Subject: Soft right hand for our laboratory arm

We study prosthetic hands at a university and need a soft, air-driven right hand with a thumb and four fingers. It goes on a five-axis laboratory arm and will touch people and handle fragile things, so the digits must be soft all along. We need five hands a year.

It should hold a mug about 80 mm across or a tomato, up to 200 g, using the whole hand. Each finger must curl at least 90 degrees and the thumb 80, at 90 degrees a second. When our controller vents the air, the hand must open by itself.

Every digit has to report its bend, its internal pressure and a touch on its fingertip. The sensing must survive the full curl and ignore bright room lights.

Keep the hand within 220 mm from the arm side of its mount to the longest fingertip, 95 mm across the four knuckles, and 300 g without its lines. The arm's gripper takes a flat metal tongue with two M4 screws 30 mm apart.

The bench controller is ours. It has one fill valve and one vent for each digit, regulated air up to 200 kPa with an adjustable relief valve, and push-in ports for 3 mm tube. It gives 5 V at up to 0.5 A, reads at 60 Hz, and has five keyed 12-way headers of 2.54 mm pitch.

Digits will wear out. We expect a few thousand grasps from each, and want to change one without disturbing the wiring of the others. We would also like to see the connections inside without opening anything.

The hands will be built in a small rubber-casting workshop by one technician, with no money for hardened production moulds. Cost matters moderately: patient handwork is acceptable, expensive tooling is not.

---

**What the hand has to do**

The load is 0.2 kg, or 2 N. One middle fingertip, 79 mm from its socket, would need 2 × 0.079 = 0.16 N m to carry it alone. At full curl, with the rubber pulling back, a soft finger of this width would need nearly 190 kPa for that, almost the whole supply, so the four fingers share the load. The other hard case is full curl. There the air must overcome the stretched rubber, and the sensors stretch most.

**Design decisions**

1. **Three digit lengths, five digits.** Each digit is 18 mm wide, with a round back and a flat palm side. Free lengths are 61, 73 and 82 mm. The thumb is a second short finger, which saves a set of moulds. Sockets at 20.4 mm pitch make the knuckles 3 × 20.4 + 18 + 2 × 1.5 = 82 mm wide.

2. **A slit cloth sleeve guides the curl.** Plain rubber would balloon. Wound thread could hold it, but the longest digit would need 18 even turns by hand and a separate strip to set the bending side. One piece of 0.3 mm nylon cloth does both jobs. Slits at 3 mm pitch leave 1.8 mm hoops, joined by an uncut strip 6 mm wide on the palm side. The strip cannot lengthen, so the digit bends toward it.

   The rubber in the slits takes the stretch of the back. In the short finger at 100° (1.75 rad), the hoops' crown is 15.25 mm from the strip, so each of 11 slits opens by 1.75 × 15.25 / 11 = 2.4 mm. On a 1.2 mm slit that is 200% on average. A 0.8 mm slit would see 300%.

3. **A real air chamber.** The sleeve encloses about 190 mm², centred 7.2 mm from the strip, so each radian takes in 190 × 7.2 = 1,368 mm³. The short finger needs 2,390 mm³. A 3 mm round bore 38 mm long holds only 270 mm³ and would have to swell enormously. An upright slot of 4.4 × 11 mm holds about 1,500 mm³. It leaves 1 mm of rubber to the upper sensors' legs and 2.1 mm to the hoops' crown. Only the inlet stays a 1 mm bore.

4. **Cast straight, so that it opens.** Air curls the digit and the stretched rubber returns it. I allow 0.035 N m of return for each degree per millimetre of banded length, and 15 kPa for widening the chamber. Gross torque is 0.00137 N m per kPa. At 110 kPa:

| Digit | Full curl | Rubber's return | Left for the load | Needed at the socket |
|---|---|---|---|---|
| Little | 100° | 0.106 N m | 0.024 N m | 0.017 N m |
| Ring, index | 110° | 0.086 N m | 0.044 N m | 0.037 N m |
| Middle | 120° | 0.078 N m | 0.052 N m | 0.049 N m |
| Thumb | 90° | 0.095 N m | 0.035 N m | closes the grasp |

   The fingers carry 29, 54, 63 and 54 g from little to index. The need is taken with the digit straight, when its lever is longest. There are no motors, reducers or bearings. The relief valve is set at 125 kPa.

5. **Light guides as sensors.** A foil bend sensor cannot follow the back of the digit: at the top guide the short finger lengthens by 1.75 × 10.15 / 33 = 54%. A clear polyurethane rubber core in opaque silicone can stretch, and the cladding keeps room light out. Each guide is a U, 3 mm square with a 1 mm core, and has an LED and a photodiode side by side at the root.
   - The top guide stretches most and reads bend.
   - The middle guide stretches half as much, beside the chamber, and reads pressure once bend is subtracted.
   - The bottom guide lies 0.65 mm from the strip's plane, so it hardly stretches. A plate of firmer silicone in the fingertip's pad presses on its loop and gives touch.

   Top and middle guides are the same piece.

6. **A root that takes the air's thrust.** A 0.8 mm stainless plate shuts the sleeve. At 125 kPa it carries 0.125 × 190 = 24 N into two lugs in the socket. The sleeve's bare cuff is bonded there across a 0.15 mm gap, with grooves that key the adhesive.

   A tube pushed straight into such soft rubber would leak or pull out. The rubber stub is therefore cast into a steel ferrule soldered in the plate, and an M3 barb screwed through the ferrule squeezes the stub from inside.

7. **A hollow palm with a clear back.** The palm is one PETG print with sockets, thumb cuff and wrist. A 1.5 mm clear PETG window shows many of the connectors. It is set in sealant that peels off, so they can be reached.

8. **One ribbon and one tube per digit.** Six optical parts with two leads each need 12 wires, which suits the 12-way headers. Push-on housings join them to the leads. Valves stay on the bench, which keeps their mass off the arm. Ribbons and tubes are tied to a crowned bridge in the wrist, which takes their pull.

9. **A flat mount.** The wrist stands on a 6 mm acrylic plate, inside an acrylic ring, and is held by four 2.9 mm tapping screws. With load and hand straight out, the moment is about 0.6 N m (2 N at 170 mm, and some 2.2 N of hand at about 100 mm). Over 22.5 mm between screw rows that is 27 N, shared by two screws. A 20 × 20 × 3 mm aluminium angle forms the tongue.

**Making five a year**

- Digits, fingertips, tip plates and guides: cast in moulds. Guides take three pours: channel, core, lid.
- Air chamber: a soluble wax core on a 1 mm wire, dissolved out through the bore. It cannot be drawn, because it is wider than the inlet.
- Sleeves: laser-slit, rolled, lapped 6 mm and sewn.
- Palm: printed. It stands on its wrist, so its walls and the finger sockets rise steeply; the thumb's cuff leans 47°.
- Window: vacuum-formed over a buck, then routed.
- Root plates, mount plate and ring: laser-cut.
- Ferrules: turned. Angle: sawn and drilled.
- Bought: LEDs, photodiodes, housings, ribbon plugs, extension ribbons, barbs, tubes, unions, ties, screws, nuts and washers.

**Assembly and service**

1. Cast the guides and check that each passes light.
2. Solder ferrule to root plate. Add wax core, upper guides, sleeve and bottom guide, then cast the body.
3. Clip on the tip plate, cast the fingertip and dissolve out the wax.
4. Fit barb and tube, leak-test, then glue in the LEDs and photodiodes.
5. Bond the digits into the palm, thumb first. Push on each digit's housings through the open back.
6. Tie the lines at the wrist, seal the window, fit the mount and calibrate all 15 channels.

To change a digit, peel off the window, pull its six housings and tube, and cut its root bond. The other ribbons stay in place.

**Check against the brief**

- **200 g, 80 mm mug:** to be tested. The torques suffice on paper when the load lies across four fingers, but in the table's worst case, full curl's torque against the straight lever, the middle finger has only 6% in hand, on an assumed return that must first be measured. At full curl the thumb's tip, then with a lever of about 40 mm to its root, pushes with only 0.035 / 0.04 = 0.9 N, so a pinch there is unlikely to hold 2 N.
- **Soft all along:** met in the materials; outside its socket a digit is all rubber and cloth. The 1 mm touch plate lies flush with the pad, where PETG would give a stronger signal but a hard face toward people. It is therefore silicone, firmer than the finger's own. I start at 40 Shore A; how firm it should be has to be found by test, and the touch signal may prove weak.
- **Curl:** met by calculation, 100° to 120° for the fingers and 90° for the thumb, against 90° and 80°. The hardest case, the little finger, takes 0.1061 / 0.001368 + 15 = 93 kPa of the 110, if the rubber pulls back as assumed; that is to be confirmed by test.
- **90°/s:** to be tested with the controller's valves. It takes 1.57 × 1,368 = 2,150 mm³/s, or 2.7 m/s in the 1 mm bore. At 60 Hz the digit moves 90 / 60 = 1.5° between readings.
- **Opens when vented:** to be tested, for time and for sag. The rubber's return fades as a digit straightens, so with the palm facing down its own weight will leave it slightly curled; by how much is still to be worked out.
- **Bend, pressure, touch:** provided in every digit; separation of the signals, life at full curl and rejection of room light to be tested. The clear window lets light onto the photodiodes' backs, so these need an opaque cover, which isn't in the model yet.
- **Length:** met, 20 + 97 + 82 = 199 mm including the angle, against 220 mm. **Knuckles:** met, 82 mm against 95 mm.
- **Mass:** 270 g estimated against 300 g; to be weighed.
- **Electrical supply:** met, 15 × 20 mA = 0.3 A of the 0.5 A. The controller must hold a 180 ohm resistor for each LED and an amplifier for each photodiode; the hand has neither. Whether the controller has them is a question for its owners.
- **Arm interface:** met, with two 4.5 mm holes 2 × 15 = 30 mm apart for the M4 screws. **Air and headers:** the sizes fit, but the ribbons end beside the wrist and the tubes in unions on the bench. Each hand therefore comes with five keyed extension ribbons and five lengths of 3 mm tube, cut to reach the controller from the laboratory's arm.
- **Digit change:** provided for; to be tried on the thumb, whose housings go in before the others and need a way out past their wires. **Visible connections:** partly met; each finger's middle housings lie under its top ones, and the outermost housings of index, little finger and thumb beside the window's clear opening; these show only at a slant, if at all. A question for the laboratory: is that enough, or is a second window wanted in the gripping side? It could show the middle housings, but puts a sealed joint where the hand holds things.
- **A few thousand grasps:** to be tested. The slits are the likely place to tear.
- **Cost:** not costed. Casting rubber needs no hardened moulds, but the moulds have yet to be drawn and priced.

Two more weak spots stay open. No mechanical stop limits the curl, so the controller must vent at the end of the range; a digit that overruns needs a leak test. The laboratory must confirm that its controller vents there, or a stop must be added. Washing all the wax out through a 1 mm bore is slow and has yet to be proved, on the middle finger's long chamber before any hand is delivered.

design.py (build123d, millimetres) builds the pieces and their assembly, and ends with product, the parts list, where each made piece names the folder of its shop programs. Its other words: bodies: what moves as one, the first standing still; joins: how the copies of a body hold; joints: a tree, each at 0 in the pose drawn; cables: drawn only; order: each copy with the way it comes from, and how far; show: about six seconds of the product at work; stands: false if it is held, hung or bolted down; mounted: what a wall, door or bench holds; slings: cloth or cord fast to two bodies; part_of: the larger machine; yearly: how many are made in a year; spec: the ratings, loads, sizes and flows of such a product; drives: what moves each axis; tools: tool points with their payload. Part 1 of 2:

FILE: design.py
"""Soft pneumatic right hand: five silicone digits with stretchable light guides, on a printed palm with a clear window."""
import math
from collections import namedtuple
from functools import cache

from build123d import *


# ---- Digit. Its frame: X along it from the socket's mouth, Z toward the back of the hand.
DIGIT_R = 9  # round back, flat palm side
ROOT_GIVE = 0.5  # degrees
ROOT = 10  # length of rubber inside the socket
BARE_TO = -2.5  # up to here the mould grips the sleeve, whose bare weave then takes the adhesive
LEAD = 6  # straight length from the socket to the first band
BAND_PITCH = 3
TIP_RUN = 22  # straight length beyond the last band
TIP = 18  # the smooth fingertip is a second pour here
RIDGE, RIDGE_SIDE, RIDGE_FOOT = 0.3, 0.1, 0.35  # the skin swells between the bands
BORE = 1
CHAMBER_W, CHAMBER_H, CHAMBER_Z = 4.4, 11, 0.5  # the air chamber, an upright slot between the upper guides' legs, and its middle above the bore
CHAMBER_X, CHAMBER_FLARE = -5, 35  # the bore opens into it by a cone of so many degrees a side, inside the sleeve's unslit cuff
CHAMBER_SHORT, CHAMBER_END_R = 2, 2  # its round blind end lies so many bands before the last
ROOT_PLATE_T, LAMP_HOLE = 0.8, 3.1  # the steel end wall, which also carries the six lamps
SEAT = ROOT + ROOT_PLATE_T

# Bands, curl at part pressure, greatest curl. Air can only curl a digit; its rubber opens it, so it is cast straight.
Digit = namedtuple("Digit", "bands curl most")
FINGER, LONG_FINGER, SHORT_FINGER, THUMB = Digit(15, 47, 110), Digit(18, 74, 120), Digit(11, 30, 100), Digit(11, 33, 90)  # the thumb is a second short finger

# ---- Nylon sleeve: hoops that stop the rubber ballooning, on a strip that cannot lengthen
FABRIC = 0.3
SLEEVE_R = 8.4
SLEEVE_PAST = TIP_RUN - TIP  # beyond the last band; it runs from the root plate to the fingertip
SLIT = 1.2  # the rubber in the slits takes the whole stretch of the digit's back
STRIP_W, STRIP_Z = 6, 7  # the hoops lap by the strip's whole width; its underside below the bore
STRIP_R, FLANK_R, FLANK_FLAT = 1.5, 4.6, 0.6  # from the strip up to the round back
NEUTRAL = STRIP_Z - FABRIC / 2

# ---- Light guides: a channel of cladding, the core poured into it, and a lid poured over both.
# Across and height of the legs. The bottom pair lies flush with the skin. Top and middle guide are one piece, the upper guide, used twice;
# so both pairs lie flat, as they are cast, and one above the other
Guide = namedtuple("Guide", "y z inset")  # inset: the ends lie so much further in, which keeps the lamps inside the root
TOP, BOTTOM = Guide(4.7, 3.3, 0), Guide(7.5, -7.5, 0.5)
MIDDLE = TOP._replace(z=-1.85)
LEG_CHAMFER = 0.5  # leaves the upper guide's legs a wall of rubber under the sleeve
GUIDE, CORE, LID = 3, 1, 0.8  # the lid is thinner than the floor
Strand = namedtuple("Strand", "w h lift")
WHOLE_STRAND, CORE_STRAND, LID_STRAND = Strand(GUIDE, GUIDE, 0), Strand(CORE, CORE, (GUIDE - CORE) / 2 - LID), Strand(GUIDE, LID, (GUIDE - LID) / 2)
FUNNEL = 1.9  # the core widens to meet the lens
END, UPPER_END, END_L = 4, 3.7, 7
LOOP_RUN = 2.5  # from the last band to the top and the middle loop
TOE_RUN, TOE_R, TOE_ANGLE, LOOP_R = 8, 4.5, 45, 4.5  # the bottom loop runs on and turns up under the tip plate

# ---- Tip plate: a shell that is the face of the finger's pad
PLATE_T, PLATE_FROM, PLATE_TO = 1, 15, 78
STEM_W, STEM_T, CLIP_T, CLIP_LIP = 3, 1.8, 0.9, 0.5
PEG_D, PEG_AT, PEG_Y, PEG_BOSS_D, PEG_FLOOR = 1.5, 7.3, 4.8, 3.2, 1  # a blind hole in each flank, for a peg of the fingertip's mould

LAMP_D, LAMP_L, LAMP_RIM_D, LAMP_RIM_T = 3, 4.3, 3.8, 1
POCKET_D, POCKET_L = LAMP_D - 0.3, LAMP_L - ROOT_PLATE_T  # stretch fit, 11% in the silicone
PIN_D, PIN_PITCH, PIN_STRAIGHT, PIN_BARE, PIN_IN, PIN_LEAN = 0.5, 2.54, 2, 2, 6, 6  # all leads are bent alike, in one jig, and lean toward the air tube
HOUSING_L, CRIMP_DEPTH = 14, 3
HOUSING_PLAY = 0.2
UNPLUG = PIN_IN + HOUSING_PLAY
# Once off its leads a housing is drawn back past the inlet. Two lie in shallow pockets of the palm's wall and first step out of them
PAST_INLET, POCKETED = [(-10, 0, 1)], {("index", 0, 1): [(0, -1.2, 0), (-6, -1, 0)], ("index", 2, 1): [(0, -1.2, 0)]}
WIRE_D, RIBBON_PITCH, RIBBON = 1.2, 1.27, 12
PLUG, PLUG_KEY = (19.8, 14.5, 6), (3.8, 6, 1)  # 12-way IDC socket with strain relief, IEC 60603-13

# ---- Air inlet: the digit's stub is cast into a steel ferrule on the root plate, and a barb is screwed through the ferrule's floor into the stub
STUB_D, STUB_L = 5, 6
NECK_D, NECK_L, NECK_RAMP = 3.8, 1.2, 1.1  # the ferrule's lip keeps the stub in
FERRULE_D, FERRULE_FLOOR, FERRULE_EDGE = 6, 2.5, 0.2
FERRULE_L = STUB_L + FERRULE_FLOOR
SPIGOT_D, SPIGOT_HOLE, SHOULDER = 5, 5.1, 0.8  # both ends are turned down: one is silver-soldered in the root plate, the other clears the housings
INLET, INLET_PITCH, INLET_HEX, INLET_HEX_T = 3, 0.5, 4.5, 2  # M3
TUBE_D = 3  # polyurethane, 3 x 2
BARB_L, BARB_AT = 5.5, 2  # each end of the bulkhead connector, and its barb from the shoulder
STUB_BARB, TUBE_BARB = (1.8, 2.3), (2.2, 3)  # shank and crest
UNION_D, UNION_L, UNION_DEPTH, UNION_BORE = 6, 20, 9, 2  # push-in union for 3 mm tube
TIE_W, TIE_T, TIE_HEAD = 2.5, 1, (4.7, 5, 3.6)  # 2.5 mm cable tie

# ---- Palm. Its frame: X from the mount plate's rear face toward the fingers, Y toward the thumb, Z toward the back.
SHEET = 6  # mount plate and wrist ring
WRIST_W, WRIST_H, WRIST_R, WRIST_L = 60, 52, 23, 21  # an oval of four arcs, which stands on the mount plate
LOFT_L, BAR_L = 58, 12
LOFT_X = SHEET + WRIST_L
BAR_X, KNUCKLE_X = LOFT_X + LOFT_L, LOFT_X + LOFT_L + BAR_L
FINGER_PITCH, KNUCKLE_Z, ARCH = 20.4, 6, 0.8  # the two inner fingers lie higher by the arch
RIM, BAR_FLOOR, BAR_EDGE_R = 1.5, 1.8, 1.2
WALL = 2.6
BOND = 0.15  # round a root
CHAMFER = 0.4
STOP, STOP_W, STOP_T = 1.5, 6, 2.5  # lugs on which the root plate bottoms
KEY, KEY_W, KEY_AT = 0.5, 4, (-5, -8)  # grooves in which the cured adhesive is locked
WEB_CUT = (6, 5, 12)  # where the little and the ring finger's sockets run together, their web is left out
THUMB_AT, THUMB_ROLL, THUMB_SPLAY, THUMB_TWIST = (57.5, 42.5, -11.5), 30, 47, 25  # the twist turns its pad toward the fingers
THUMB_FOOT, THUMB_FOOT_R, THUMB_WALL = (16.5, -1), 13, 1.3  # where the thumb's cone stands on the wrist
BLEND_R, BLEND_DOWN_TO, BLEND_SUNK, BLEND_SECTIONS = 2.5, -5, 0.25, 9  # between the thumb's back and the palm
WINDOW_T, WINDOW_FRONT, WINDOW_REAR, WINDOW_R = 1.5, 66, 56, 4
LEDGE, WINDOW_PLAY, GLUE_GAP = 1.5, 0.4, 0.1
BLUNT_FROM, BLUNT_TO = (29, 8.6), (62, 14.8)  # the rebate's feather edges are cut back to this line

# ---- Inside the wrist: an upright bridge with a crowned saddle to which ribbons and tubes are tied, and bosses for four screws
BRIDGE_Y, BRIDGE_L, BRIDGE_T = -4, 10, 3
SADDLE_Z, SADDLE_W, SADDLE_R, SADDLE_T = 4, 18, 40, 6
TIE_SLOT = (TIE_W + 1, TIE_T + 1)
TIE_X = SHEET + BRIDGE_L / 2
WRIST_SCREWS, BOSS_D, BOSS_PILOT = ((24, 6), (-24, 6), (14, -16.5), (-14, -16.5)), 7, 2.4
TAPPING_D, TAPPING_L, TAPPING_HEAD, TAPPING_HOLE = 2.9, 13, (5.5, 2.4), 3.4

# ---- Mount
FLANGE_RIM = 5
COLLAR_GAP = 0.2  # the ring is the wrist's pilot
CABLE_WAY, CABLE_WAY_Z, CABLE_WAY_R = (32, 26), 5, 6  # in the mount plate
FOOT = 40  # the plate's lower edge below the wrist's axis
ANGLE, ANGLE_T, ANGLE_L = 20, 3, 80
BOLT, BOLT_L, BOLT_HOLE, BOLT_Y, BOLT_Z = 4, 16, 4.5, 29, -29  # M4
ARM_HOLE_Y, ARM_HOLE_X = 15, 12.5  # M4 clearance holes for the arm's gripper
WASHER_T, NUT_T, NUT_H = 0.8, 3.2, 5
TILT, HEIGHT = 42, 150  # the arm holds the hand pointing down, with its wrist so far above the bench

# ---- Harness, in the palm's frame. Each digit has its own ribbon and plug; from the wrist on, the ribbons stand on edge and bend only the easy way.
FAN_X, FAN_SPREAD, FAN_SHIFT, FAN_Z, FAN_ARCH_R = 46, 0.6, (0, -4, 3.5), (19, 16, 13), 55  # under the window, where the ribbons are peeled into wires
GATHER_X, GATHER_PITCH, GATHER_RISE = 29, 3.5, 6  # where they come together again
TURN_R, BUNDLE_X, BUNDLE_Y = 12, -12, 76  # behind the mount plate they turn toward the thumb's side, and are tied
PLUG_Y, PLUG_PITCH = 115, 9
TUBE_PITCH, TUBE_X, TUBE_Z = 3.2, -20, -4  # the tubes leave sideways, above the room that the arm's gripper takes on the angle
HANG, UNIONS_AT, UNIONS_PITCH = (-58, 38, 55), (-215, 55), 12  # where the tubes hang, and where they end on the bench, in the room's axes
COLOURS = ("#6b3a22", "#d8261c", "#f07818", "#f2d21e", "#2a9a4c", "#2858c8", "#8a4ab8", "#9a9a9e", "#f0f0ee", "#1a1a1c")

# ---- Air
KPA, KPA_MOST = 110, 125  # regulator and relief valve: the greatest curl needs 93 without a load
KPA_SWELL = 15  # spent on widening the chamber; its walls keep their volume and bear on the hoops, so they hand the rest on to all that the sleeve encloses
SLEEVE_AREA, SLEEVE_LEVER = 190, 7.2  # chamber and walls inside the sleeve, mm2, and from the strip to their middle
TORQUE_PER_KPA = SLEEVE_AREA * SLEEVE_LEVER / 1e6  # N m
RETURN = 0.035  # N m with which the rubber pulls back, for each degree a mm of bands; it opens the vented digit
PAYLOAD = 0.2  # kg: a mug or a tomato, in the grasp of the whole hand


def polar(r, degrees):
    return Vector(r * math.cos(math.radians(degrees)), r * math.sin(math.radians(degrees)))


# ------------------------------------------------------------------ digits
def band_x(bands):
    return LEAD + bands * BAND_PITCH


def tip_frame(d):
    return Pos(band_x(d.bands), 0, 0)


def across(sketch, x=0.0, frame=Location()):
    """A section, stood across X."""
    return frame * Pos(x, 0, 0) * Plane.YZ.location * sketch


def digit_section(r=DIGIT_R):
    with BuildSketch() as s:
        with BuildLine():
            ThreePointArc((r, 0), (0, r), (-r, 0))
            Polyline((-r, 0), (-r, -r), (r, -r), (r, 0))
        make_face()
    return s.sketch


def root_section(grow=0.0):
    """The digit's section without the skin on its back."""
    with BuildSketch() as s:
        add(digit_section(SLEEVE_R + grow))
        with Locations((0, grow - FLANK_FLAT)):
            Rectangle(2 * (DIGIT_R + grow), DIGIT_R + 2 * grow - FLANK_FLAT, align=(Align.CENTER, Align.MAX))
    return s.sketch


def guide_section(g, strand, sides=(1, -1)):
    with BuildSketch() as s:
        with Locations(*[(side * g.y, g.z + strand.lift) for side in sides]):
            Rectangle(strand.w, strand.h)
    return s.sketch


def ends(g):
    return g._replace(y=g.y - g.inset, z=g.z + g.inset)


def end_section(g):
    """Round toward the sleeve; the bottom pair fills the digit's corners."""
    y, z = ends(g)[:2]
    with BuildSketch() as s:
        if g == BOTTOM:
            add(guide_section(ends(g), Strand(END, END, 0)))
            with Locations((0, z)):
                Rectangle(2 * y, END, align=(Align.CENTER, Align.MIN), mode=Mode.SUBTRACT)
        with Locations(lamp_spots(g)):
            Circle((END if g == BOTTOM else UPPER_END) / 2)
    return s.sketch


def lamp_spots(*guides):
    return [(side * ends(g).y, ends(g).z) for g in guides for side in (1, -1)]


def disc(diameter):
    with BuildSketch() as s:
        Circle(diameter / 2)
    return s.sketch


def toe_frame():
    """The plane of the bottom loop, in the fingertip's frame."""
    return Pos(TOE_RUN, 0, BOTTOM.z + TOE_R) * Rot(0, -TOE_ANGLE, 0) * Pos(0, 0, -TOE_R)


@cache
def guide_loop(g, strand):
    """The fold of a guide, in the fingertip's frame."""
    with BuildPart() as loop:
        if g == BOTTOM:
            toe, flat, legs = Plane(toe_frame()), g._replace(z=0), guide_section(g, strand)
            extrude(across(legs), TOE_RUN, dir=(1, 0, 0))
            revolve(across(legs, TOE_RUN), Axis((TOE_RUN, 0, g.z + TOE_R), (0, -1, 0)), TOE_ANGLE)
            for side in (1, -1):
                corner = Axis(toe.from_local_coords((0, side * (g.y - LOOP_R), 0)), toe.z_dir * -side)
                revolve(across(guide_section(flat, strand, (side,)), 0, toe_frame()), corner, 90)
            with Locations(toe_frame() * Pos(LOOP_R, 0, strand.lift)):
                Box(strand.w, 2 * (g.y - LOOP_R), strand.h)
        else:
            extrude(across(guide_section(g, strand)), LOOP_RUN, dir=(1, 0, 0))
            revolve(across(guide_section(g, strand, (-1,)), LOOP_RUN), Axis((LOOP_RUN, 0, 0), (0, 0, 1)), 180)
    return loop.part


@cache
def guide_run(d, g, strand):
    """Both legs and the loop, between the thicker ends."""
    with BuildSketch() as legs:
        add(guide_section(g, strand))
        if g != BOTTOM:
            with Locations(*[(side * (g.y + GUIDE / 2), g.z + GUIDE / 2) for side in (1, -1)]):
                RegularPolygon(LEG_CHAMFER, 4, mode=Mode.SUBTRACT)
    with BuildPart() as run:
        extrude(across(legs.sketch, END_L - ROOT), band_x(d.bands) + ROOT - END_L, dir=(1, 0, 0))
        add(tip_frame(d) * guide_loop(g, strand))
    return run.part


@cache
def guide_outside(d, g):
    with BuildPart() as guide:
        add(guide_run(d, g, WHOLE_STRAND))
        extrude(across(end_section(g), -ROOT), END_L, dir=(1, 0, 0))
    return guide.part


def funnels(g, mouth, neck):
    """From each lens to its leg."""
    with BuildPart() as both:
        for side in (1, -1):
            loft([across(guide_section(ends(g), mouth, (side,)), POCKET_L - ROOT), across(guide_section(g, neck, (side,)), END_L - ROOT)], ruled=True)
    return both.part


@cache
def guide_core(d, g):
    """Clear polyurethane rubber,"""
    with BuildPart() as core:
        add([guide_run(d, g, CORE_STRAND), funnels(g, Strand(FUNNEL, FUNNEL, 0), CORE_STRAND)])
    return core.part


@cache
def guide_lid(d, g):
    """Covers the core from end to end."""
    with BuildPart() as lid:
        add(funnels(g, Strand(FUNNEL, END, (FUNNEL + END) / 2), Strand(CORE, END, (GUIDE + END) / 2 - LID)))
        add(guide_outside(d, g), mode=Mode.INTERSECT)
        add(guide_run(d, g, LID_STRAND))
    return lid.part


@cache
def guide_channel(d, g):
    """Opaque silicone of lower index, with an open groove for the core and a pocket at each end."""
    with BuildPart() as channel:
        add(guide_outside(d, g))
        for later in (guide_lid(d, g), guide_core(d, g)):
            add(later, mode=Mode.SUBTRACT)
        with BuildSketch(Plane.YZ.offset(-ROOT)):
            with Locations(lamp_spots(g)):
                Circle(POCKET_D / 2)
        extrude(amount=POCKET_L, mode=Mode.SUBTRACT)
    return channel.part


def hoop_arcs(lift=0.0):
    """Centre, outer radius and angles of the three arcs of half a hoop, from the strip up; the inner margin is lifted."""
    first = Vector(STRIP_W / 2, STRIP_R - STRIP_Z + lift)
    second = Vector(SLEEVE_R - FLANK_R, -FLANK_FLAT)
    slope = math.degrees(math.atan2(*reversed(tuple(second - first)[:2])) + math.asin((STRIP_R - FLANK_R) / (second - first).length))
    return [(first, STRIP_R, -90, slope - 90), (second, FLANK_R, slope - 90, 0), (Vector(0, 0), SLEEVE_R, 0, 90)]


def half_hoop(lift):
    """From the far edge of the lap round to the crown."""
    with BuildSketch() as s:
        with BuildLine():
            Line((-STRIP_W / 2, lift - STRIP_Z), (-STRIP_W / 2, lift + FABRIC - STRIP_Z))
            for inset in (0, FABRIC):
                here = Vector(-STRIP_W / 2, lift + inset - STRIP_Z)
                for centre, r, a0, a1 in hoop_arcs(lift):
                    Line(here, centre + polar(r - inset, a0))
                    here = CenterArc(centre, r - inset, a0, a1 - a0) @ 1
            Line((0, SLEEVE_R), (0, SLEEVE_R - FABRIC))
        make_face()
    return s.sketch


@cache
def hoop_section():
    with BuildSketch() as s:
        mirror(half_hoop(FABRIC), Plane.YZ)
        add(half_hoop(0))
    return s.sketch


@cache
def sleeve(d):
    """A tube of cloth, slit into hoops whose ends lap across the strip and are sewn to it. The slits run out through those ends"""
    with BuildPart() as cloth:
        extrude(across(hoop_section(), -ROOT), ROOT + band_x(d.bands) + SLEEVE_PAST, dir=(1, 0, 0))
        with BuildSketch(*[Plane.YZ.offset(band_x(k + 0.5)) for k in range(d.bands)]):
            Rectangle(2 * DIGIT_R, 2 * DIGIT_R)
            with Locations((0, FABRIC - STRIP_Z)):
                Rectangle(STRIP_W, 2 * FABRIC, align=(Align.CENTER, Align.MAX), mode=Mode.SUBTRACT)
        extrude(amount=SLIT / 2, both=True, mode=Mode.SUBTRACT)
    return cloth.part


INLET_AT = Pos(-ROOT, 0, 0)  # the ferrule's mouth, in the root plate's inner face


@cache
def stub():
    """The room in the ferrule, from its mouth."""
    neck, r = NECK_D / 2, STUB_D / 2
    with BuildPart() as room:
        with BuildSketch():
            Polygon((0, 0), (0, neck + FERRULE_EDGE), (-FERRULE_EDGE, neck), (-NECK_L, neck), (-NECK_L - NECK_RAMP, r), (-STUB_L, r), (-STUB_L, 0), align=None)
        revolve(axis=Axis.X)
    return room.part


@cache
def digit_skin(d):
    crest, half = DIGIT_R + RIDGE_SIDE, BAND_PITCH / 2 - 0.1
    with BuildPart() as swell:
        with BuildSketch():
            with BuildLine():
                ThreePointArc((-half, crest - RIDGE_FOOT), (0, crest), (half, crest - RIDGE_FOOT))
                Polyline((-half, crest - RIDGE_FOOT), (-half, 0), (half, 0), (half, crest - RIDGE_FOOT))
            make_face()
        revolve(axis=Axis.X)
    with BuildPart() as skin:
        extrude(across(root_section(), -ROOT), ROOT + BARE_TO, dir=(1, 0, 0))
        extrude(across(digit_section(), BARE_TO), band_x(d.bands) + TIP_RUN - TIP - BARE_TO, dir=(1, 0, 0))
        with Locations(*[Pos(band_x(k + 0.5), 0, RIDGE - RIDGE_SIDE) * Rot(-90, 0, 0) for k in range(d.bands)]):
            add(swell.part)
        add(INLET_AT * stub())
    return skin.part


@cache
def chamber(d):
    """The room that a soluble wax core leaves in the casting. It takes the air of the curl, and the guides lie in its side walls."""
    flare = (DIGIT_R - BORE / 2) / math.tan(math.radians(CHAMBER_FLARE))
    with BuildPart() as room:
        with BuildSketch(Plane.YZ.offset(CHAMBER_X)):
            with Locations((0, CHAMBER_Z)):
                SlotOverall(CHAMBER_H, CHAMBER_W, rotation=90)
        extrude(amount=band_x(d.bands - CHAMBER_SHORT) - CHAMBER_X)
        fillet(room.faces().sort_by(Axis.X)[-1].edges(), CHAMBER_END_R)
        with BuildSketch():
            Polygon((CHAMBER_X, BORE / 2), (CHAMBER_X + flare, DIGIT_R), (CHAMBER_X, DIGIT_R), align=None)
        revolve(axis=Axis.X, mode=Mode.SUBTRACT)
    return room.part


@cache
def air_way(d):
    """The chamber, and the bore left by the spring steel wire that carries its core."""
    with BuildPart() as way:
        add(chamber(d))
        extrude(across(disc(BORE), CHAMBER_X), CHAMBER_X + ROOT + STUB_L, dir=(-1, 0, 0))
    return way.part


def digit_body(d):
    """Very soft translucent silicone, cast round the chamber's core, the sleeve and the three guides, onto the root plate and into its ferrule."""
    with BuildPart() as body:
        add(digit_skin(d))
        for inside in (sleeve(d), air_way(d), *(guide_outside(d, g) for g in (TOP, MIDDLE, BOTTOM))):
            add(inside, mode=Mode.SUBTRACT)
    return body.part


@cache
def make_root_plate():
    """Shuts the sleeve's end and hands the air's thrust, 24 N at most, to the socket's lugs; it carries the ferrule and the lamps."""
    with BuildPart() as plate:
        with BuildSketch():
            add(root_section())
            Circle(SPIGOT_HOLE / 2, mode=Mode.SUBTRACT)
            with Locations(lamp_spots(TOP, MIDDLE, BOTTOM)):
                Circle(LAMP_HOLE / 2, mode=Mode.SUBTRACT)
        extrude(amount=ROOT_PLATE_T)
    return plate.part


@cache
def make_inlet_ferrule():
    """The inlet's clamp, and the barb's anchor. It shuts the stub in on all sides but the neck, through which the barb must drive a tenth of the rubber:
    that presses on the barb with about 200 kPa, and the digit's own pressure adds to it."""
    with BuildPart() as ferrule:
        extrude(across(disc(SPIGOT_D)), FERRULE_L, dir=(-1, 0, 0))
        extrude(across(disc(FERRULE_D), -ROOT_PLATE_T), STUB_L + SHOULDER - ROOT_PLATE_T, dir=(-1, 0, 0))
        rims = ferrule.edges().filter_by(GeomType.CIRCLE).sort_by(Axis.X)
        chamfer([rims[0], rims[-1]], FERRULE_EDGE)
        add(stub(), mode=Mode.SUBTRACT)
        with Locations(Plane.YZ):
            Hole(INLET / 2)
    return ferrule.part


def peg_plane():
    """Through the tip plate's two holes, in the fingertip's frame."""
    at = polar(PEG_AT, -TOE_ANGLE)
    return Plane((TIP_RUN - DIGIT_R + at.X, 0, at.Y), z_dir=(0, 1, 0))


@cache
def tip_plate_outside():
    pad = TIP_RUN - DIGIT_R
    apex = toe_frame() * Pos(LOOP_R, 0, 0)
    reach = (apex.position - Vector(pad, 0, 0)).dot(-Plane(apex).z_dir)
    with BuildPart() as plate:
        with BuildSketch(Plane.XZ):
            with BuildLine():
                arcs = [CenterArc((pad, 0), r, -PLATE_FROM, PLATE_FROM - PLATE_TO) for r in (DIGIT_R + PLATE_T, DIGIT_R - PLATE_T)]
                Line(arcs[0] @ 0, arcs[1] @ 0)
                Line(arcs[0] @ 1, arcs[1] @ 1)
            make_face()
        extrude(amount=DIGIT_R + 1, both=True)
        for side in (1, -1):
            extrude(peg_plane().offset(side * (PEG_Y - PEG_FLOOR)) * disc(PEG_BOSS_D), DIGIT_R, dir=(0, side, 0))
        with BuildSketch(Plane(apex * Rot(90, 0, 0))):
            Rectangle(GUIDE + 2 * CLIP_T, GUIDE + 2 * CLIP_T)
            Rectangle(STEM_T, DIGIT_R - PLATE_T / 2 - reach, align=(Align.CENTER, Align.MAX))
            Rectangle(GUIDE, GUIDE, mode=Mode.SUBTRACT)
            Rectangle(GUIDE - 2 * CLIP_LIP, GUIDE, align=(Align.CENTER, Align.MIN), mode=Mode.SUBTRACT)
        extrude(amount=STEM_W / 2, both=True)
    return plate.part


@cache
def make_tip_plate():
    """Takes a touch on the pad and presses it into the bottom loop, which its clip holds. Its face and flanks lie in the skin, and so against the mould."""
    with BuildPart() as plate:
        add(tip_plate_outside())
        add(fingertip_skin(), mode=Mode.INTERSECT)
        for side in (1, -1):
            extrude(peg_plane().offset(side * PEG_Y) * disc(PEG_D), DIGIT_R, dir=(0, side, 0), mode=Mode.SUBTRACT)
    return plate.part


@cache
def fingertip_skin():
    pad = TIP_RUN - DIGIT_R
    with BuildPart() as tip:
        extrude(across(digit_section(), TIP_RUN - TIP), TIP, dir=(1, 0, 0))
        with BuildSketch(Plane.XZ):  # the pad
            with BuildLine():
                CenterArc((pad, 0), DIGIT_R, 0, -90)
                Polyline((pad, -DIGIT_R), (pad, -DIGIT_R - 1), (TIP_RUN + 1, -DIGIT_R - 1), (TIP_RUN + 1, 0), (TIP_RUN, 0))
            make_face()
        extrude(amount=DIGIT_R + 1, both=True, mode=Mode.SUBTRACT)
        with BuildSketch():  # round in plan, up to the nail's edge
            with BuildLine():
                ThreePointArc((pad, DIGIT_R + 0.1), (TIP_RUN - 0.1, 0), (pad, -DIGIT_R - 0.1))
                Polyline((pad, -DIGIT_R - 0.1), (TIP_RUN + 1, -DIGIT_R - 0.1), (TIP_RUN + 1, DIGIT_R + 0.1), (pad, DIGIT_R + 0.1))
            make_face()
        extrude(amount=DIGIT_R + 1, both=True, mode=Mode.SUBTRACT)
    return tip.part


def tip_inserts():
    """What stands out of the first pour: the three loops."""
    return [guide_loop(g, WHOLE_STRAND) for g in (TOP, MIDDLE, BOTTOM)]


def make_fingertip():
    with BuildPart() as tip:
        add(fingertip_skin())
        add([tip_plate_outside(), *tip_inserts()], mode=Mode.SUBTRACT)
    return tip.part


def make_short_finger_body(): return digit_body(SHORT_FINGER)
def make_short_finger_sleeve(): return sleeve(SHORT_FINGER)
def make_short_finger_upper_guide(): return guide_channel(SHORT_FINGER, TOP)
def make_short_finger_upper_core(): return guide_core(SHORT_FINGER, TOP)
def make_short_finger_upper_lid(): return guide_lid(SHORT_FINGER, TOP)
def make_short_finger_bottom_guide(): return guide_channel(SHORT_FINGER, BOTTOM)
def make_short_finger_bottom_core(): return guide_core(SHORT_FINGER, BOTTOM)
def make_short_finger_bottom_lid(): return guide_lid(SHORT_FINGER, BOTTOM)


def make_finger_body(): return digit_body(FINGER)
def make_finger_sleeve(): return sleeve(FINGER)
def make_finger_upper_guide(): return guide_channel(FINGER, TOP)
def make_finger_upper_core(): return guide_core(FINGER, TOP)
def make_finger_upper_lid(): return guide_lid(FINGER, TOP)
def make_finger_bottom_guide(): return guide_channel(FINGER, BOTTOM)
def make_finger_bottom_core(): return guide_core(FINGER, BOTTOM)
def make_finger_bottom_lid(): return guide_lid(FINGER, BOTTOM)


def make_long_finger_body(): return digit_body(LONG_FINGER)
def make_long_finger_sleeve(): return sleeve(LONG_FINGER)
def make_long_finger_upper_guide(): return guide_channel(LONG_FINGER, TOP)
def make_long_finger_upper_core(): return guide_core(LONG_FINGER, TOP)
def make_long_finger_upper_lid(): return guide_lid(LONG_FINGER, TOP)
def make_long_finger_bottom_guide(): return guide_channel(LONG_FINGER, BOTTOM)
def make_long_finger_bottom_core(): return guide_core(LONG_FINGER, BOTTOM)
def make_long_finger_bottom_lid(): return guide_lid(LONG_FINGER, BOTTOM)


# ------------------------------------------------------------------ bought parts
PIN_BEND = Pos(-LAMP_RIM_T - PIN_STRAIGHT, 0, 0) * Rot(0, PIN_LEAN, 0)  # the leads are bent toward the air tube
HOUSING_AT = PIN_BEND * Pos(-PIN_BARE, 0, 0)


def make_lamp():
    """LED or photodiode; its rim lies on the root plate, its lens on the core."""
    with BuildPart() as lamp:
        with BuildSketch():
            with BuildLine():
                r = LAMP_D / 2
                Polyline((LAMP_L, 0), (-LAMP_RIM_T, 0), (-LAMP_RIM_T, LAMP_RIM_D / 2), (0, LAMP_RIM_D / 2), (0, r), (LAMP_L - r, r))
                CenterArc((LAMP_L - r, 0), r, 0, 90)
            make_face()
        revolve(axis=Axis.X)
        for y in (PIN_PITCH / 2, -PIN_PITCH / 2):
            with BuildLine() as lead:
                FilletPolyline((-LAMP_RIM_T, y, 0), (PIN_BEND * Pos(0, y, 0)).position, (HOUSING_AT * Pos(-PIN_IN, y, 0)).position, radius=1)
            sweep(across(Pos(y, 0) * disc(PIN_D), -LAMP_RIM_T), lead.line)
    return lamp.part


def make_lead_housing():
    """Two crimped spring contacts that push on a lamp's leads."""
    poles = [(PIN_PITCH / 2, 0), (-PIN_PITCH / 2, 0)]
    with BuildPart() as housing:
        Box(HOUSING_L, 2 * PIN_PITCH, PIN_PITCH, align=(Align.MAX, Align.CENTER, Align.CENTER))
        with BuildSketch(Plane.YZ):
            with Locations(poles):
                Circle(PIN_D / 2 - 0.015)
        extrude(amount=-PIN_IN - 1, mode=Mode.SUBTRACT)
        with BuildSketch(Plane.YZ.offset(-HOUSING_L)):
            with Locations(poles):
                Rectangle(1.8, 1.8)
        extrude(amount=CRIMP_DEPTH, mode=Mode.SUBTRACT)
        with Locations(*[(-HOUSING_L / 2, y, PIN_PITCH / 2) for y, _ in poles]):  # latch windows
            Box(4, 1.4, 0.8, mode=Mode.SUBTRACT)
    return housing.part


def cable_tie(bundle):
    """Drawn tight round a bundle that runs along X."""
    with BuildPart() as tie:
        with Locations((0, 0, bundle.bounding_box().min.Y - TIE_HEAD[2] / 2)):
            Box(*TIE_HEAD)
        fillet(tie.edges().filter_by(Axis.Z), 1)
        with BuildSketch(Plane.YZ):
            offset(bundle, TIE_T)
        extrude(amount=TIE_W / 2, both=True)
        extrude(across(bundle), TIE_HEAD[0], both=True, mode=Mode.SUBTRACT)
    return tie.part


def make_harness_tie():
    with BuildSketch() as ribbons:
        RectangleRounded(RIBBON * RIBBON_PITCH, len(DIGITS) * RIBBON_PITCH, WIRE_D / 2)
    return cable_tie(ribbons.sketch)


SADDLE = Pos(0, BRIDGE_Y, SADDLE_Z) * Rot(-90, 0, 0)  # its Z points to the thumb's side


def saddle_section(above=0.0, below=0.0):
    """The crowned middle of the wrist's bridge, with what lies on it."""
    centre = SADDLE_R - SADDLE_T / 2
    with BuildSketch() as s:
        Rectangle(SADDLE_W, WRIST_H)
        for z, grow in ((-centre, above), (centre, below)):
            with Locations((0, z)):
                Circle(SADDLE_R + grow, mode=Mode.INTERSECT)
    return s.sketch


def make_wrist_tie():
    """Drawn tight round the saddle, with the five ribbons on one side and the five tubes on the other."""
    with BuildSketch() as bundle:
        add(saddle_section(len(DIGITS) * RIBBON_PITCH, TUBE_D))
        fillet(bundle.vertices(), 1)
    return cable_tie(bundle.sketch)


BARB_X = -ROOT - FERRULE_L  # the connector's hexagon seats on the ferrule's end


def make_inlet_barb():
    """One end is wetted and screwed into the cured stub, with sealant on its thread; it ends inside the ferrule, where the bore cannot swell. The air tube is pushed over the other."""
    with BuildPart() as barb:
        with BuildSketch(Plane.YZ):
            RegularPolygon(INLET_HEX / 2, 6, major_radius=False, rotation=30)
        extrude(amount=-INLET_HEX_T)
        extrude(across(disc(INLET)), FERRULE_FLOOR, dir=(1, 0, 0))
        for shoulder, side, (shank, crest) in ((FERRULE_FLOOR, 1, STUB_BARB), (-INLET_HEX_T, -1, TUBE_BARB)):
            with BuildSketch():
                Polygon(*[(shoulder + side * x, d / 2) for x, d in ((0, 0), (0, shank), (BARB_AT, shank), (BARB_AT, crest), (BARB_L, shank), (BARB_L, 0))], align=None)
            revolve(axis=Axis.X)
        with Locations(Plane.YZ):
            Hole(BORE / 2)
    return barb.part


def make_ribbon_plug():
    """2 x 6 socket at 2.54 mm with a key; the ribbon enters at y = 0."""
    with BuildPart() as plug:
        Box(*PLUG, align=(Align.CENTER, Align.MIN, Align.CENTER))
        with Locations((0, PLUG[1], PLUG[2] / 2)):
            Box(*PLUG_KEY, align=(Align.CENTER, Align.MAX, Align.MIN))
        Box(RIBBON * RIBBON_PITCH + 0.6, 2 * CRIMP_DEPTH, WIRE_D + 0.6, mode=Mode.SUBTRACT)
        with BuildSketch(Plane.XZ.offset(-PLUG[1])):
            with GridLocations(PIN_PITCH, PIN_PITCH, RIBBON // 2, 2):
                Rectangle(1, 1)
        extrude(amount=6, mode=Mode.SUBTRACT)
    return plug.part


def make_air_union():
    """The hand's tube enters at z = 0, the controller's at the far end."""
    with BuildPart() as union:
        Cylinder(UNION_D / 2, UNION_L, align=(Align.CENTER, Align.CENTER, Align.MIN))
        chamfer(union.edges().filter_by(GeomType.CIRCLE), 0.5)
        Hole(UNION_BORE / 2)
        with Locations((0, 0, UNION_DEPTH / 2), (0, 0, UNION_L - UNION_DEPTH / 2)):
            Cylinder(TUBE_D / 2, UNION_DEPTH, mode=Mode.SUBTRACT)
    return union.part


def make_screw():
    with BuildPart() as screw:
        Cylinder(3.5, BOLT, align=(Align.CENTER, Align.CENTER, Align.MIN))
        Cylinder(BOLT / 2, BOLT_L, align=(Align.CENTER, Align.CENTER, Align.MAX))
        chamfer(screw.edges().filter_by(GeomType.CIRCLE).group_by(Axis.Z)[-1], 0.4)
        chamfer(screw.edges().filter_by(GeomType.CIRCLE).group_by(Axis.Z)[0], 0.45)
        with BuildSketch(Plane.XY.offset(BOLT)):
            RegularPolygon(1.5, 6, major_radius=False)
        extrude(amount=-2.2, mode=Mode.SUBTRACT)
    return screw.part


def make_wrist_screw():
    head_d, head_h = TAPPING_HEAD
    with BuildPart() as screw:
        Cylinder(head_d / 2, head_h, align=(Align.CENTER, Align.CENTER, Align.MIN))
        fillet(screw.edges().sort_by(Axis.Z)[-1], 1)
        Cylinder(TAPPING_D / 2, TAPPING_L, align=(Align.CENTER, Align.CENTER, Align.MAX))
        chamfer(screw.edges().filter_by(GeomType.CIRCLE).sort_by(Axis.Z)[0], 1.1)
        with BuildSketch(Plane.XY.offset(head_h)):  # cross recess
            with PolarLocations(0, 2, angular_range=180):
                Rectangle(3, 0.7)
        extrude(amount=-1.5, mode=Mode.SUBTRACT)
    return screw.part


def make_nut():
    """With a nylon insert, since the arm shakes it."""
    with BuildPart() as nut:
        with BuildSketch():
            RegularPolygon(3.5, 6, major_radius=False)
        extrude(amount=NUT_T)
        with Locations((0, 0, NUT_T)):
            Cone(3.3, 2.8, NUT_H - NUT_T, align=(Align.CENTER, Align.CENTER, Align.MIN))
        Hole(BOLT / 2)
    return nut.part


def make_washer():
    with BuildPart() as washer:
        Cylinder(4.5, WASHER_T, align=(Align.CENTER, Align.CENTER, Align.MIN))
        Hole(4.3 / 2)
    return washer.part


# ------------------------------------------------------------------ palm, window and mount
def finger_socket(place, splay):
    return Pos(KNUCKLE_X, place * FINGER_PITCH, KNUCKLE_Z + ARCH * (abs(place) < 1)) * Rot(0, 0, splay)


# Each digit's kind and socket, from the little finger to the thumb
DIGITS = {
    "little": (SHORT_FINGER, finger_socket(-1.5, -12.5)),
    "ring": (FINGER, finger_socket(-0.5, -3.5)),
    "middle": (LONG_FINGER, finger_socket(0.5, -1)),
    "index": (FINGER, finger_socket(1.5, 4)),
    "thumb": (THUMB, Pos(*THUMB_AT) * Rot(-THUMB_ROLL, 0, 0) * Rot(0, 0, THUMB_SPLAY) * Rot(-THUMB_TWIST, 0, 0)),
}


def lamp_place(name, level, side):
    """In the palm's frame. Level 0 is the top guide; side 0 is the LED,"""
    g, sign = ends((TOP, MIDDLE, BOTTOM)[level]), 2 * side - 1
    return DIGITS[name][1] * Pos(-SEAT, sign * g.y, g.z) * Rot(sign * 90, 0, 0)


def oval_arcs(grow=0.0):
    """The wrist's oval: centre and radius of its side arc and of its top arc, and the angle at which they meet."""
    side, rise = WRIST_W / 2 - WRIST_R, WRIST_H / 2 - WRIST_R
    drop = (side ** 2 - rise ** 2) / (2 * rise)
    return Vector(side, 0), WRIST_R + grow, Vector(0, -drop), drop + WRIST_H / 2 + grow, math.degrees(math.atan2(drop, side))


def mirrored(points):
    return [Vector(-p.X, p.Y) for p in reversed(points)]


def section_wire(top, runs, bottom):
    """A symmetric section: an arc over the top, runs of two points (line) or three (arc) down the side, an arc below."""
    runs = [[mirrored(runs[0])[-1], top, runs[0][0]], *runs, [runs[-1][-1], bottom, mirrored(runs[-1])[0]], *map(mirrored, reversed(runs))]
    return Face(Wire([Edge.make_line(*run) if len(run) == 2 else Edge.make_three_point_arc(*run) for run in runs]))


def wrist_section(grow=0.0):
    side, r, top, big, meet = oval_arcs(grow)
    stops = (meet, 0, -22, -meet)  # where the bar's edges run out on the wrist
    runs = [[side + polar(r, a) for a in (a0, (a0 + a1) / 2, a1)] for a0, a1 in zip(stops, stops[1:])]
    return section_wire(top + Vector(0, big), runs, -top - Vector(0, big))


def bar_section(top=0.0, side=0.0):
    """The knuckle bar wraps the four roots; top and side are taken off for the room behind it."""
    centre, r = Vector(1.5 * FINGER_PITCH, KNUCKLE_Z), DIGIT_R + RIM - side
    high = centre + Vector(0, side - top)
    edge_r, floor = max(BAR_EDGE_R - side, 0.3), DIGIT_R + BAR_FLOOR - side
    corner = centre + Vector(r - edge_r, edge_r - floor)
    runs = [[high + polar(r, a) for a in (86, 43, 0)], [high + polar(r, 0), corner + polar(edge_r, 0)], [corner + polar(edge_r, a) for a in (0, -45, -90)]]
    return section_wire(Vector(0, high.Y + r + 1.3 * ARCH), runs, Vector(0, centre.Y - floor - 0.2))


@cache
def palm_loft(top=0.0, side=0.0):
    with BuildPart() as p:
        loft([across(wrist_section(-top), LOFT_X), across(bar_section(top, side), BAR_X)], ruled=True, clean=False)
    return p.part


def cuff_section(r):
    runs = [[polar(r, a) for a in (45, 22.5, 0)], [Vector(r, 0), Vector(r, RIM - BAR_FLOOR - r)]]
    return section_wire(Vector(0, r), runs, Vector(0, RIM - BAR_FLOOR - r - 0.2))


def thumb_cone(inset):
    r = THUMB_FOOT_R - inset
    runs = [[polar(r, a) for a in (45, 22.5, 0)], [polar(r, a) for a in (0, -22.5, -45)]]
    foot = Pos(*THUMB_FOOT) * Rot(0, 0, -THUMB_ROLL - THUMB_TWIST) * section_wire(Vector(0, r), runs, Vector(0, -r))
    with BuildPart() as p:
        loft([across(foot, LOFT_X), across(cuff_section(DIGIT_R + RIM - inset), -BAR_L, DIGITS["thumb"][1])], ruled=True, clean=False)
    return p.part


def thumb_blend():
    """A fillet in the crease between the palm's side and the thumb's back; it runs out at both ends."""
    socket = DIGITS["thumb"][1]
    with BuildPart() as thumb:
        add(thumb_cone(0))
        extrude(across(cuff_section(DIGIT_R + RIM), 0, socket), BAR_L, dir=-Plane(socket).x_dir)
    sides = palm_loft(), thumb.part
    crease = Wire([edge for edge in new_edges(*sides, combined=sides[0] + sides[1]) if edge.center().Z > BLEND_DOWN_TO and edge.center().X > LOFT_X + WALL])
    sections = []
    for k in range(BLEND_SECTIONS):
        share = k / (BLEND_SECTIONS - 1)
        at, r = crease @ (0.02 + 0.96 * share), BLEND_R * (0.1 + 0.9 * math.sin(math.pi * share) ** 0.5)
        first, second = (min(side.faces(), key=lambda face: face.distance_to(at)).normal_at(at) for side in sides)
        ball, middle = at + (first + second) * (r / (1 + first.dot(second))), (first + second).normalized()
        feet = [ball - normal * (r + BLEND_SUNK) for normal in (first, second)]
        with BuildLine() as section:
            ThreePointArc(feet[0], ball - middle * r, feet[1])
            Polyline(feet[1], at - middle * RIM / 2, feet[0])
        sections.append(section.wire())
    return Solid.make_loft(sections)


def window_outline(inset):
    with BuildSketch() as s:
        front, rear = WINDOW_FRONT / 2 - inset, WINDOW_REAR / 2 - inset
        x0, x1 = LOFT_X + 0.5 + inset, BAR_X - 0.5 - inset
        Polygon((x0, -rear), (x1, -front), (x1, front), (x0, rear), align=None)
        fillet(s.vertices(), WINDOW_R - inset)
    return s.sketch


@cache
def window_room(inset):
    with BuildPart() as p:
        extrude(Pos(0, 0, 1) * window_outline(inset), WRIST_H)
    return p.part


def make_window():
    with BuildPart() as window:
        add(palm_loft())
        add(window_room(WINDOW_PLAY), mode=Mode.INTERSECT)
        add(palm_loft(WINDOW_T, WINDOW_T), mode=Mode.SUBTRACT)
    return window.part


def socket_block(section, frame, sockets):
    """The knuckle bar or the thumb's cuff, behind the face at frame."""
    walls = (SLEEVE_R + BOND, -DIGIT_R - BOND)
    with BuildPart() as room:
        extrude(across(root_section(BOND)), BAR_L + 4, dir=(-1, 0, 0))
        extrude(across(digit_section(DIGIT_R + BOND), BARE_TO - BOND), BAR_L, dir=(1, 0, 0))
        with Locations(*[(x, 0, z - math.copysign(KEY, z)) for x in KEY_AT for z in walls]):
            Cylinder(2 * KEY, KEY_W, rotation=(90, 0, 0))
    with BuildPart() as lugs:
        with Locations(*[(-SEAT, 0, z - math.copysign((STOP - RIM / 2) / 2, z)) for z in walls]):
            Box(STOP_T, STOP_W, STOP + RIM / 2, align=(Align.MAX, Align.CENTER, Align.CENTER))
    with BuildPart() as block:
        extrude(across(section, 0, frame), BAR_L, dir=-Plane(frame).x_dir)
        with Locations(*sockets):
            add(room.part, mode=Mode.SUBTRACT)
            add(lugs.part)
        for socket in sockets:  # lead-ins
            mouth = Location(socket.position, frame.orientation)
            loft([across(digit_section(DIGIT_R + BOND + CHAMFER + x), x, mouth) for x in (-1, 0)], ruled=True, mode=Mode.SUBTRACT)
    return block.part


def wrist_collar():
    """Its rear face is the seat on the mount plate."""
    with BuildPart() as collar:
        extrude(across(wrist_section() - wrist_section(-WALL), SHEET), WRIST_L, dir=(1, 0, 0))
        chamfer(collar.faces().sort_by(Axis.X)[0].outer_wire().edges(), CHAMFER)
        with BuildSketch(Plane.YZ.offset(SHEET)):
            with Locations((BRIDGE_Y, 0)):
                Rectangle(BRIDGE_T, WRIST_H - WALL)
            with Locations((BRIDGE_Y, SADDLE_Z)):
                add(saddle_section(), rotation=90)
            with Locations(WRIST_SCREWS):
                Circle(BOSS_D / 2)
                Circle(BOSS_PILOT / 2, mode=Mode.SUBTRACT)
        extrude(amount=BRIDGE_L)
        with Locations(*[SADDLE * Pos(TIE_X, side * (SADDLE_W + TIE_SLOT[1]) / 2, 0) for side in (1, -1)]):
            Box(*TIE_SLOT, 2 * BRIDGE_T, mode=Mode.SUBTRACT)
    return collar.part


def make_palm():
    *fingers, thumb = [socket for _, socket in DIGITS.values()]
    with BuildPart() as rebate:
        add(window_room(0))
        add(palm_loft(WINDOW_T + GLUE_GAP, WINDOW_T + GLUE_GAP), mode=Mode.SUBTRACT)
    with BuildPart() as palm:
        add([palm_loft(), thumb_cone(0)])  # the thumb's cone is cut off at the palm's inner wall, for the plugs
        extrude(across(digit_section(DIGIT_R + RIM / 2), 0, thumb), BAR_L, dir=-Plane(thumb).x_dir, mode=Mode.SUBTRACT)
        for hollow in (palm_loft(WALL, RIM), thumb_cone(THUMB_WALL), window_room(LEDGE)):
            add(hollow, mode=Mode.SUBTRACT)
        with BuildSketch(Plane.XZ):
            Polygon(BLUNT_FROM, BLUNT_TO, (BLUNT_TO[0], WRIST_H), (BLUNT_FROM[0], WRIST_H), align=None)
        extrude(amount=WRIST_W, both=True, mode=Mode.SUBTRACT)
        add(wrist_collar())
        add(socket_block(bar_section(), Pos(KNUCKLE_X, 0, 0), fingers))
        add(rebate.part, mode=Mode.SUBTRACT)
        with Locations(fingers[1] * Pos(-BAR_L - 1, -DIGIT_R, -DIGIT_R - BOND)):
            Box(*WEB_CUT, align=(Align.MIN, Align.CENTER, Align.MIN), mode=Mode.SUBTRACT)
        add(socket_block(cuff_section(DIGIT_R + RIM), thumb, [thumb]))
        add(thumb_blend())
        with Locations(*[lamp_place(*lamp) * HOUSING_AT for lamp in POCKETED]):
            Box(HOUSING_L + UNPLUG + HOUSING_PLAY, 2 * (PIN_PITCH + HOUSING_PLAY), PIN_PITCH + 2 * HOUSING_PLAY, align=(Align.MAX, Align.CENTER, Align.CENTER), mode=Mode.SUBTRACT)
    return palm.part


def make_wrist_ring():
    with BuildPart() as ring:
        extrude(wrist_section(FLANGE_RIM), SHEET, dir=(0, 0, 1))
        extrude(wrist_section(COLLAR_GAP), SHEET, dir=(0, 0, 1), mode=Mode.SUBTRACT)
    return ring.part

def make_mount_plate():
    with BuildPart() as plate:
        extrude(wrist_section(FLANGE_RIM), SHEET, dir=(0, 0, 1))
        Box(WRIST_W + 2 * FLANGE_RIM, FOOT, SHEET, align=(Align.CENTER, Align.MAX, Align.MIN))
        with BuildSketch():
            with Locations((0, CABLE_WAY_Z)):
                RectangleRounded(*CABLE_WAY, CABLE_WAY_R)
        extrude(amount=SHEET, mode=Mode.SUBTRACT)
        with Locations(WRIST_SCREWS):
            Hole(TAPPING_HOLE / 2)
        with Locations((BOLT_Y, BOLT_Z), (-BOLT_Y, BOLT_Z)):
            Hole(BOLT_HOLE / 2)
    return plate.part


def make_mount_angle():
    """Stock angle 20 x 20 x 3: the upright leg takes the plate, the flat leg goes under the arm's gripper."""
    with BuildPart() as angle:
        with BuildSketch(Plane.XZ):
            Rectangle(ANGLE_T, ANGLE, align=Align.MIN)
            Rectangle(ANGLE, ANGLE_T, align=Align.MIN)
        extrude(amount=ANGLE_L / 2, both=True)
        with Locations(Plane.YZ):
            with Locations((BOLT_Y, FOOT + BOLT_Z), (-BOLT_Y, FOOT + BOLT_Z)):
                Hole(BOLT_HOLE / 2)
        with Locations((ARM_HOLE_X, ARM_HOLE_Y), (ARM_HOLE_X, -ARM_HOLE_Y)):
            Hole(BOLT_HOLE / 2)
    return angle.part


# ------------------------------------------------------------------ places
HAND = Pos(0, 0, HEIGHT) * Rot(0, 0, -90) * Rot(0, TILT, 0)
KINDS = {SHORT_FINGER.bands: "Short finger", FINGER.bands: "Finger", LONG_FINGER.bands: "Long finger"}


def roots(kind):
    return [HAND * socket for d, socket in DIGITS.values() if d.bands == kind.bands]


def uppers(kind):
    return [root * Pos(0, 0, g.z - TOP.z) for root in roots(kind) for g in (TOP, MIDDLE)]


ROOTS = [HAND * socket for _, socket in DIGITS.values()]
TIPS = [HAND * socket * tip_frame(d) for d, socket in DIGITS.values()]
LEDS, PHOTODIODES = ([HAND * lamp_place(name, level, side) for name in DIGITS for level in range(3)] for side in (0, 1))
PLUGS = [HAND * Pos(BUNDLE_X + PLUG_PITCH * (k - 2), PLUG_Y, SADDLE_Z) * Rot(0, 90, 0) for k in range(len(DIGITS))]
UNIONS = [Pos(*UNIONS_AT, UNION_D / 2) * Pos(0, UNIONS_PITCH * (k - 2), 0) * Rot(0, -90, 0) for k in range(len(DIGITS))]
FRONT, BACK = Rot(0, 90, 0), Rot(0, -90, 0)

if __name__ == "__main__":
    def copies(piece, places):
        return [place * piece for place in places]

    screw, nut, washer, lamp = make_screw(), make_nut(), make_washer(), make_lamp()
    assembly = Compound(children=[
        HAND * make_palm(),  # Palm-1
        HAND * make_window(),  # Window-1
        HAND * Plane.YZ.location * make_mount_plate(),  # Mount plate-1
        HAND * Plane.YZ.offset(SHEET).location * make_wrist_ring(),  # Wrist ring-1
        HAND * Pos(0, 0, -FOOT) * Rot(0, 0, 180) * make_mount_angle(),  # Mount angle-1
        HAND * Pos(SHEET + WASHER_T, BOLT_Y, BOLT_Z) * FRONT * screw,  # Screw-1
        HAND * Pos(SHEET, BOLT_Y, BOLT_Z) * FRONT * washer,  # Washer-1
        HAND * Pos(-ANGLE_T, BOLT_Y, BOLT_Z) * BACK * nut,  # Nut-1
        HAND * Pos(-ANGLE_T, -BOLT_Y, BOLT_Z) * BACK * screw,  # Screw-2
        HAND * Pos(SHEET, -BOLT_Y, BOLT_Z) * FRONT * washer,  # Washer-2
        HAND * Pos(SHEET + WASHER_T, -BOLT_Y, BOLT_Z) * FRONT * nut,  # Nut-2
        *copies(make_wrist_screw(), [HAND * Pos(0, y, z) * BACK for y, z in WRIST_SCREWS]),  # Wrist screw
        *copies(make_short_finger_body(), roots(SHORT_FINGER)),  # Short finger body
        *copies(make_short_finger_sleeve(), roots(SHORT_FINGER)),  # Short finger sleeve
        *copies(make_short_finger_upper_guide(), uppers(SHORT_FINGER)),  # Short finger upper guide
        *copies(make_short_finger_upper_core(), uppers(SHORT_FINGER)),  # Short finger upper core
        *copies(make_short_finger_upper_lid(), uppers(SHORT_FINGER)),  # Short finger upper lid
        *copies(make_short_finger_bottom_guide(), roots(SHORT_FINGER)),  # Short finger bottom guide
        *copies(make_short_finger_bottom_core(), roots(SHORT_FINGER)),  # Short finger bottom core
        *copies(make_short_finger_bottom_lid(), roots(SHORT_FINGER)),  # Short finger bottom lid
        *copies(make_finger_body(), roots(FINGER)),  # Finger body
        *copies(make_finger_sleeve(), roots(FINGER)),  # Finger sleeve
        *copies(make_finger_upper_guide(), uppers(FINGER)),  # Finger upper guide
        *copies(make_finger_upper_core(), uppers(FINGER)),  # Finger upper core
        *copies(make_finger_upper_lid(), uppers(FINGER)),  # Finger upper lid
        *copies(make_finger_bottom_guide(), roots(FINGER)),  # Finger bottom guide
        *copies(make_finger_bottom_core(), roots(FINGER)),  # Finger bottom core
        *copies(make_finger_bottom_lid(), roots(FINGER)),  # Finger bottom lid
        *copies(make_long_finger_body(), roots(LONG_FINGER)),  # Long finger body
        *copies(make_long_finger_sleeve(), roots(LONG_FINGER)),  # Long finger sleeve
        *copies(make_long_finger_upper_guide(), uppers(LONG_FINGER)),  # Long finger upper guide
        *copies(make_long_finger_upper_core(), uppers(LONG_FINGER)),  # Long finger upper core
        *copies(make_long_finger_upper_lid(), uppers(LONG_FINGER)),  # Long finger upper lid
        *copies(make_long_finger_bottom_guide(), roots(LONG_FINGER)),  # Long finger bottom guide
        *copies(make_long_finger_bottom_core(), roots(LONG_FINGER)),  # Long finger bottom core
        *copies(make_long_finger_bottom_lid(), roots(LONG_FINGER)),  # Long finger bottom lid
        *copies(make_fingertip(), TIPS),  # Fingertip
        *copies(make_tip_plate(), TIPS),  # Tip plate
        *copies(make_root_plate(), [root * Plane.YZ.offset(-SEAT).location for root in ROOTS]),  # Root plate
        *copies(lamp, LEDS),  # LED
        *copies(lamp, PHOTODIODES),  # Photodiode
        *copies(make_lead_housing(), [place * HOUSING_AT for place in LEDS + PHOTODIODES]),  # Lead housing
        *copies(make_inlet_ferrule(), [root * INLET_AT for root in ROOTS]),  # Inlet ferrule
        *copies(make_inlet_barb(), [root * Pos(BARB_X, 0, 0) for root in ROOTS]),  # Inlet barb
        *copies(make_ribbon_plug(), PLUGS),  # Ribbon plug
        HAND * SADDLE * Pos(TIE_X, 0, 0) * make_wrist_tie(),  # Wrist tie-1
        HAND * Pos(BUNDLE_X, BUNDLE_Y, SADDLE_Z) * Rot(0, 0, 90) * Rot(90, 0, 0) * make_harness_tie(),  # Harness tie-1
        *copies(make_air_union(), UNIONS),  # Air union
    ])


# ------------------------------------------------------------------ the product
def point(frame, *at):
    return [round(v, 3) for v in Plane(frame).from_local_coords(at)]


def way(frame, *towards):
    return [round(v, 4) for v in (Plane(frame).from_local_coords(towards) - frame.position).normalized()]


def via(frame, at, towards):
    return ["palm", point(frame, *at), way(frame, *towards)]


def copy_of(name, piece, each=1, which=0):
    """The copy of a digit's own piece; ring and index finger are of one kind, and so are little finger and thumb."""
    return f"{KINDS[DIGITS[name][0].bands]} {piece}-{each * (name in ('index', 'thumb')) + which + 1}"


def net_torque(d, kpa):
    """What the air leaves for the load at the digit's greatest curl, where the rubber pulls back hardest; at any lesser curl it is more."""
    return round((kpa - KPA_SWELL) * TORQUE_PER_KPA - RETURN * d.most / (d.bands * BAND_PITCH), 3)


def on_saddle(aside, rise, side):
    """The way of a wire along one side of the saddle (side 1) or of a tube along the other (-1), and out through the mount plate."""
    z = side * (math.sqrt((SADDLE_R + rise) ** 2 - aside ** 2) - SADDLE_R + SADDLE_T / 2)
    return [via(HAND * SADDLE, (x, aside, z), (-1, 0, 0)) for x in (SHEET + BRIDGE_L + 1, 0)]


def housing_path(name, level, side):
    """Off the leads, back, over to the palm's middle and out through the window."""
    seated, socket = HAND * lamp_place(name, level, side) * HOUSING_AT, Plane(HAND * DIGITS[name][1])
    stops = [seated.position, (seated * Pos(-UNPLUG, 0, 0)).position]
    for step in POCKETED.get((name, level, side), PAST_INLET):
        stops.append(stops[-1] + socket.from_local_coords(step) - socket.origin)
    stops += [(HAND * Pos(FAN_X + PIN_IN, 0, z)).position for z in (FAN_Z[-1], WRIST_H)]
    return [[round(v, 3) for v in b - a] for a, b in zip(stops, stops[1:])]


def wires():
    for k, (name, (_, socket)) in enumerate(DIGITS.items()):
        layer = (k - 2) * RIBBON_PITCH
        for level in range(3):
            poles = [lamp_place(name, level, side) * HOUSING_AT * Pos(-HOUSING_L, y, 0) for side in (0, 1) for y in (PIN_PITCH / 2, -PIN_PITCH / 2)]
            for j, pole in enumerate(sorted(poles, key=lambda p: p.position.Y)):
                number = 4 * level + j
                aside = (number - (RIBBON - 1) / 2) * RIBBON_PITCH
                fan, z = FAN_SPREAD * socket.position.Y + FAN_SHIFT[level] + (j - 1.5) * RIBBON_PITCH, SADDLE_Z - aside
                gather = BRIDGE_Y + SADDLE_T / 2 + (k - 1) * GATHER_PITCH
                inside = [] if name == "thumb" else [
                    via(HAND, (FAN_X, fan, FAN_Z[level] - fan ** 2 / (2 * FAN_ARCH_R)), (-1, -pole.position.Y / LOFT_L * 1.3, 0)),
                    via(HAND, (GATHER_X, gather, z + GATHER_RISE), (-1, -fan / LOFT_X, -0.5))]
                yield {"d": WIRE_D, "finish": f"{COLOURS[(number + RIBBON * k) % 10]} plastic", "through": [
                    via(HAND * pole, (CRIMP_DEPTH - 0.1, 0, 0), (-1, 0, 0)), via(HAND * pole, (-0.5, 0, 0), (-1, 0, 0)), *inside,
                    *on_saddle(aside, (k + 0.5) * RIBBON_PITCH, 1),
                    via(HAND, (layer - TURN_R, TURN_R + len(DIGITS) * RIBBON_PITCH / 2, z), (0, 1, 0)),
                    *(via(HAND, (BUNDLE_X + layer, BUNDLE_Y + side * TIE_HEAD[0] / 2, z), (0, 1, 0)) for side in (-1, 1)),
                    *(via(PLUGS[k], (aside, y, 0), (0, 1, 0)) for y in (-4, CRIMP_DEPTH - 0.1))]}


def tubes():
    for k, root in enumerate(ROOTS):
        inlet, aside = root * Pos(BARB_X - INLET_HEX_T, 0, 0), (k - 2) * TUBE_PITCH
        yield {"d": TUBE_D, "finish": "#8fa8e0 plastic", "through": [
            via(inlet, (0, 0, 0), (-1, 0, 0)), via(inlet, (-BARB_L - 1, 0, 0), (-1, 0, 0)), *on_saddle(aside, TUBE_D / 2, -1),
            via(HAND, (TUBE_X - aside, -ANGLE_L / 2 + 12, TUBE_Z - aside), (0, -1, -0.4)), via(HAND, (TUBE_X - aside, -ANGLE_L / 2 - 5, -FOOT + 6), (0.2, 0, -1)),
            via(Pos(*HANG), (0, aside, 0), (-0.7, 0.1, -1)),
            *(via(UNIONS[k], (0, 0, z), (0, 0, 1)) for z in (-12, UNION_DEPTH - 0.1))]}


def made(name, material, finish, **more):
    return {name: {"folder": name.lower().replace(" ", "_"), "material": material, "finish": finish, **more}}
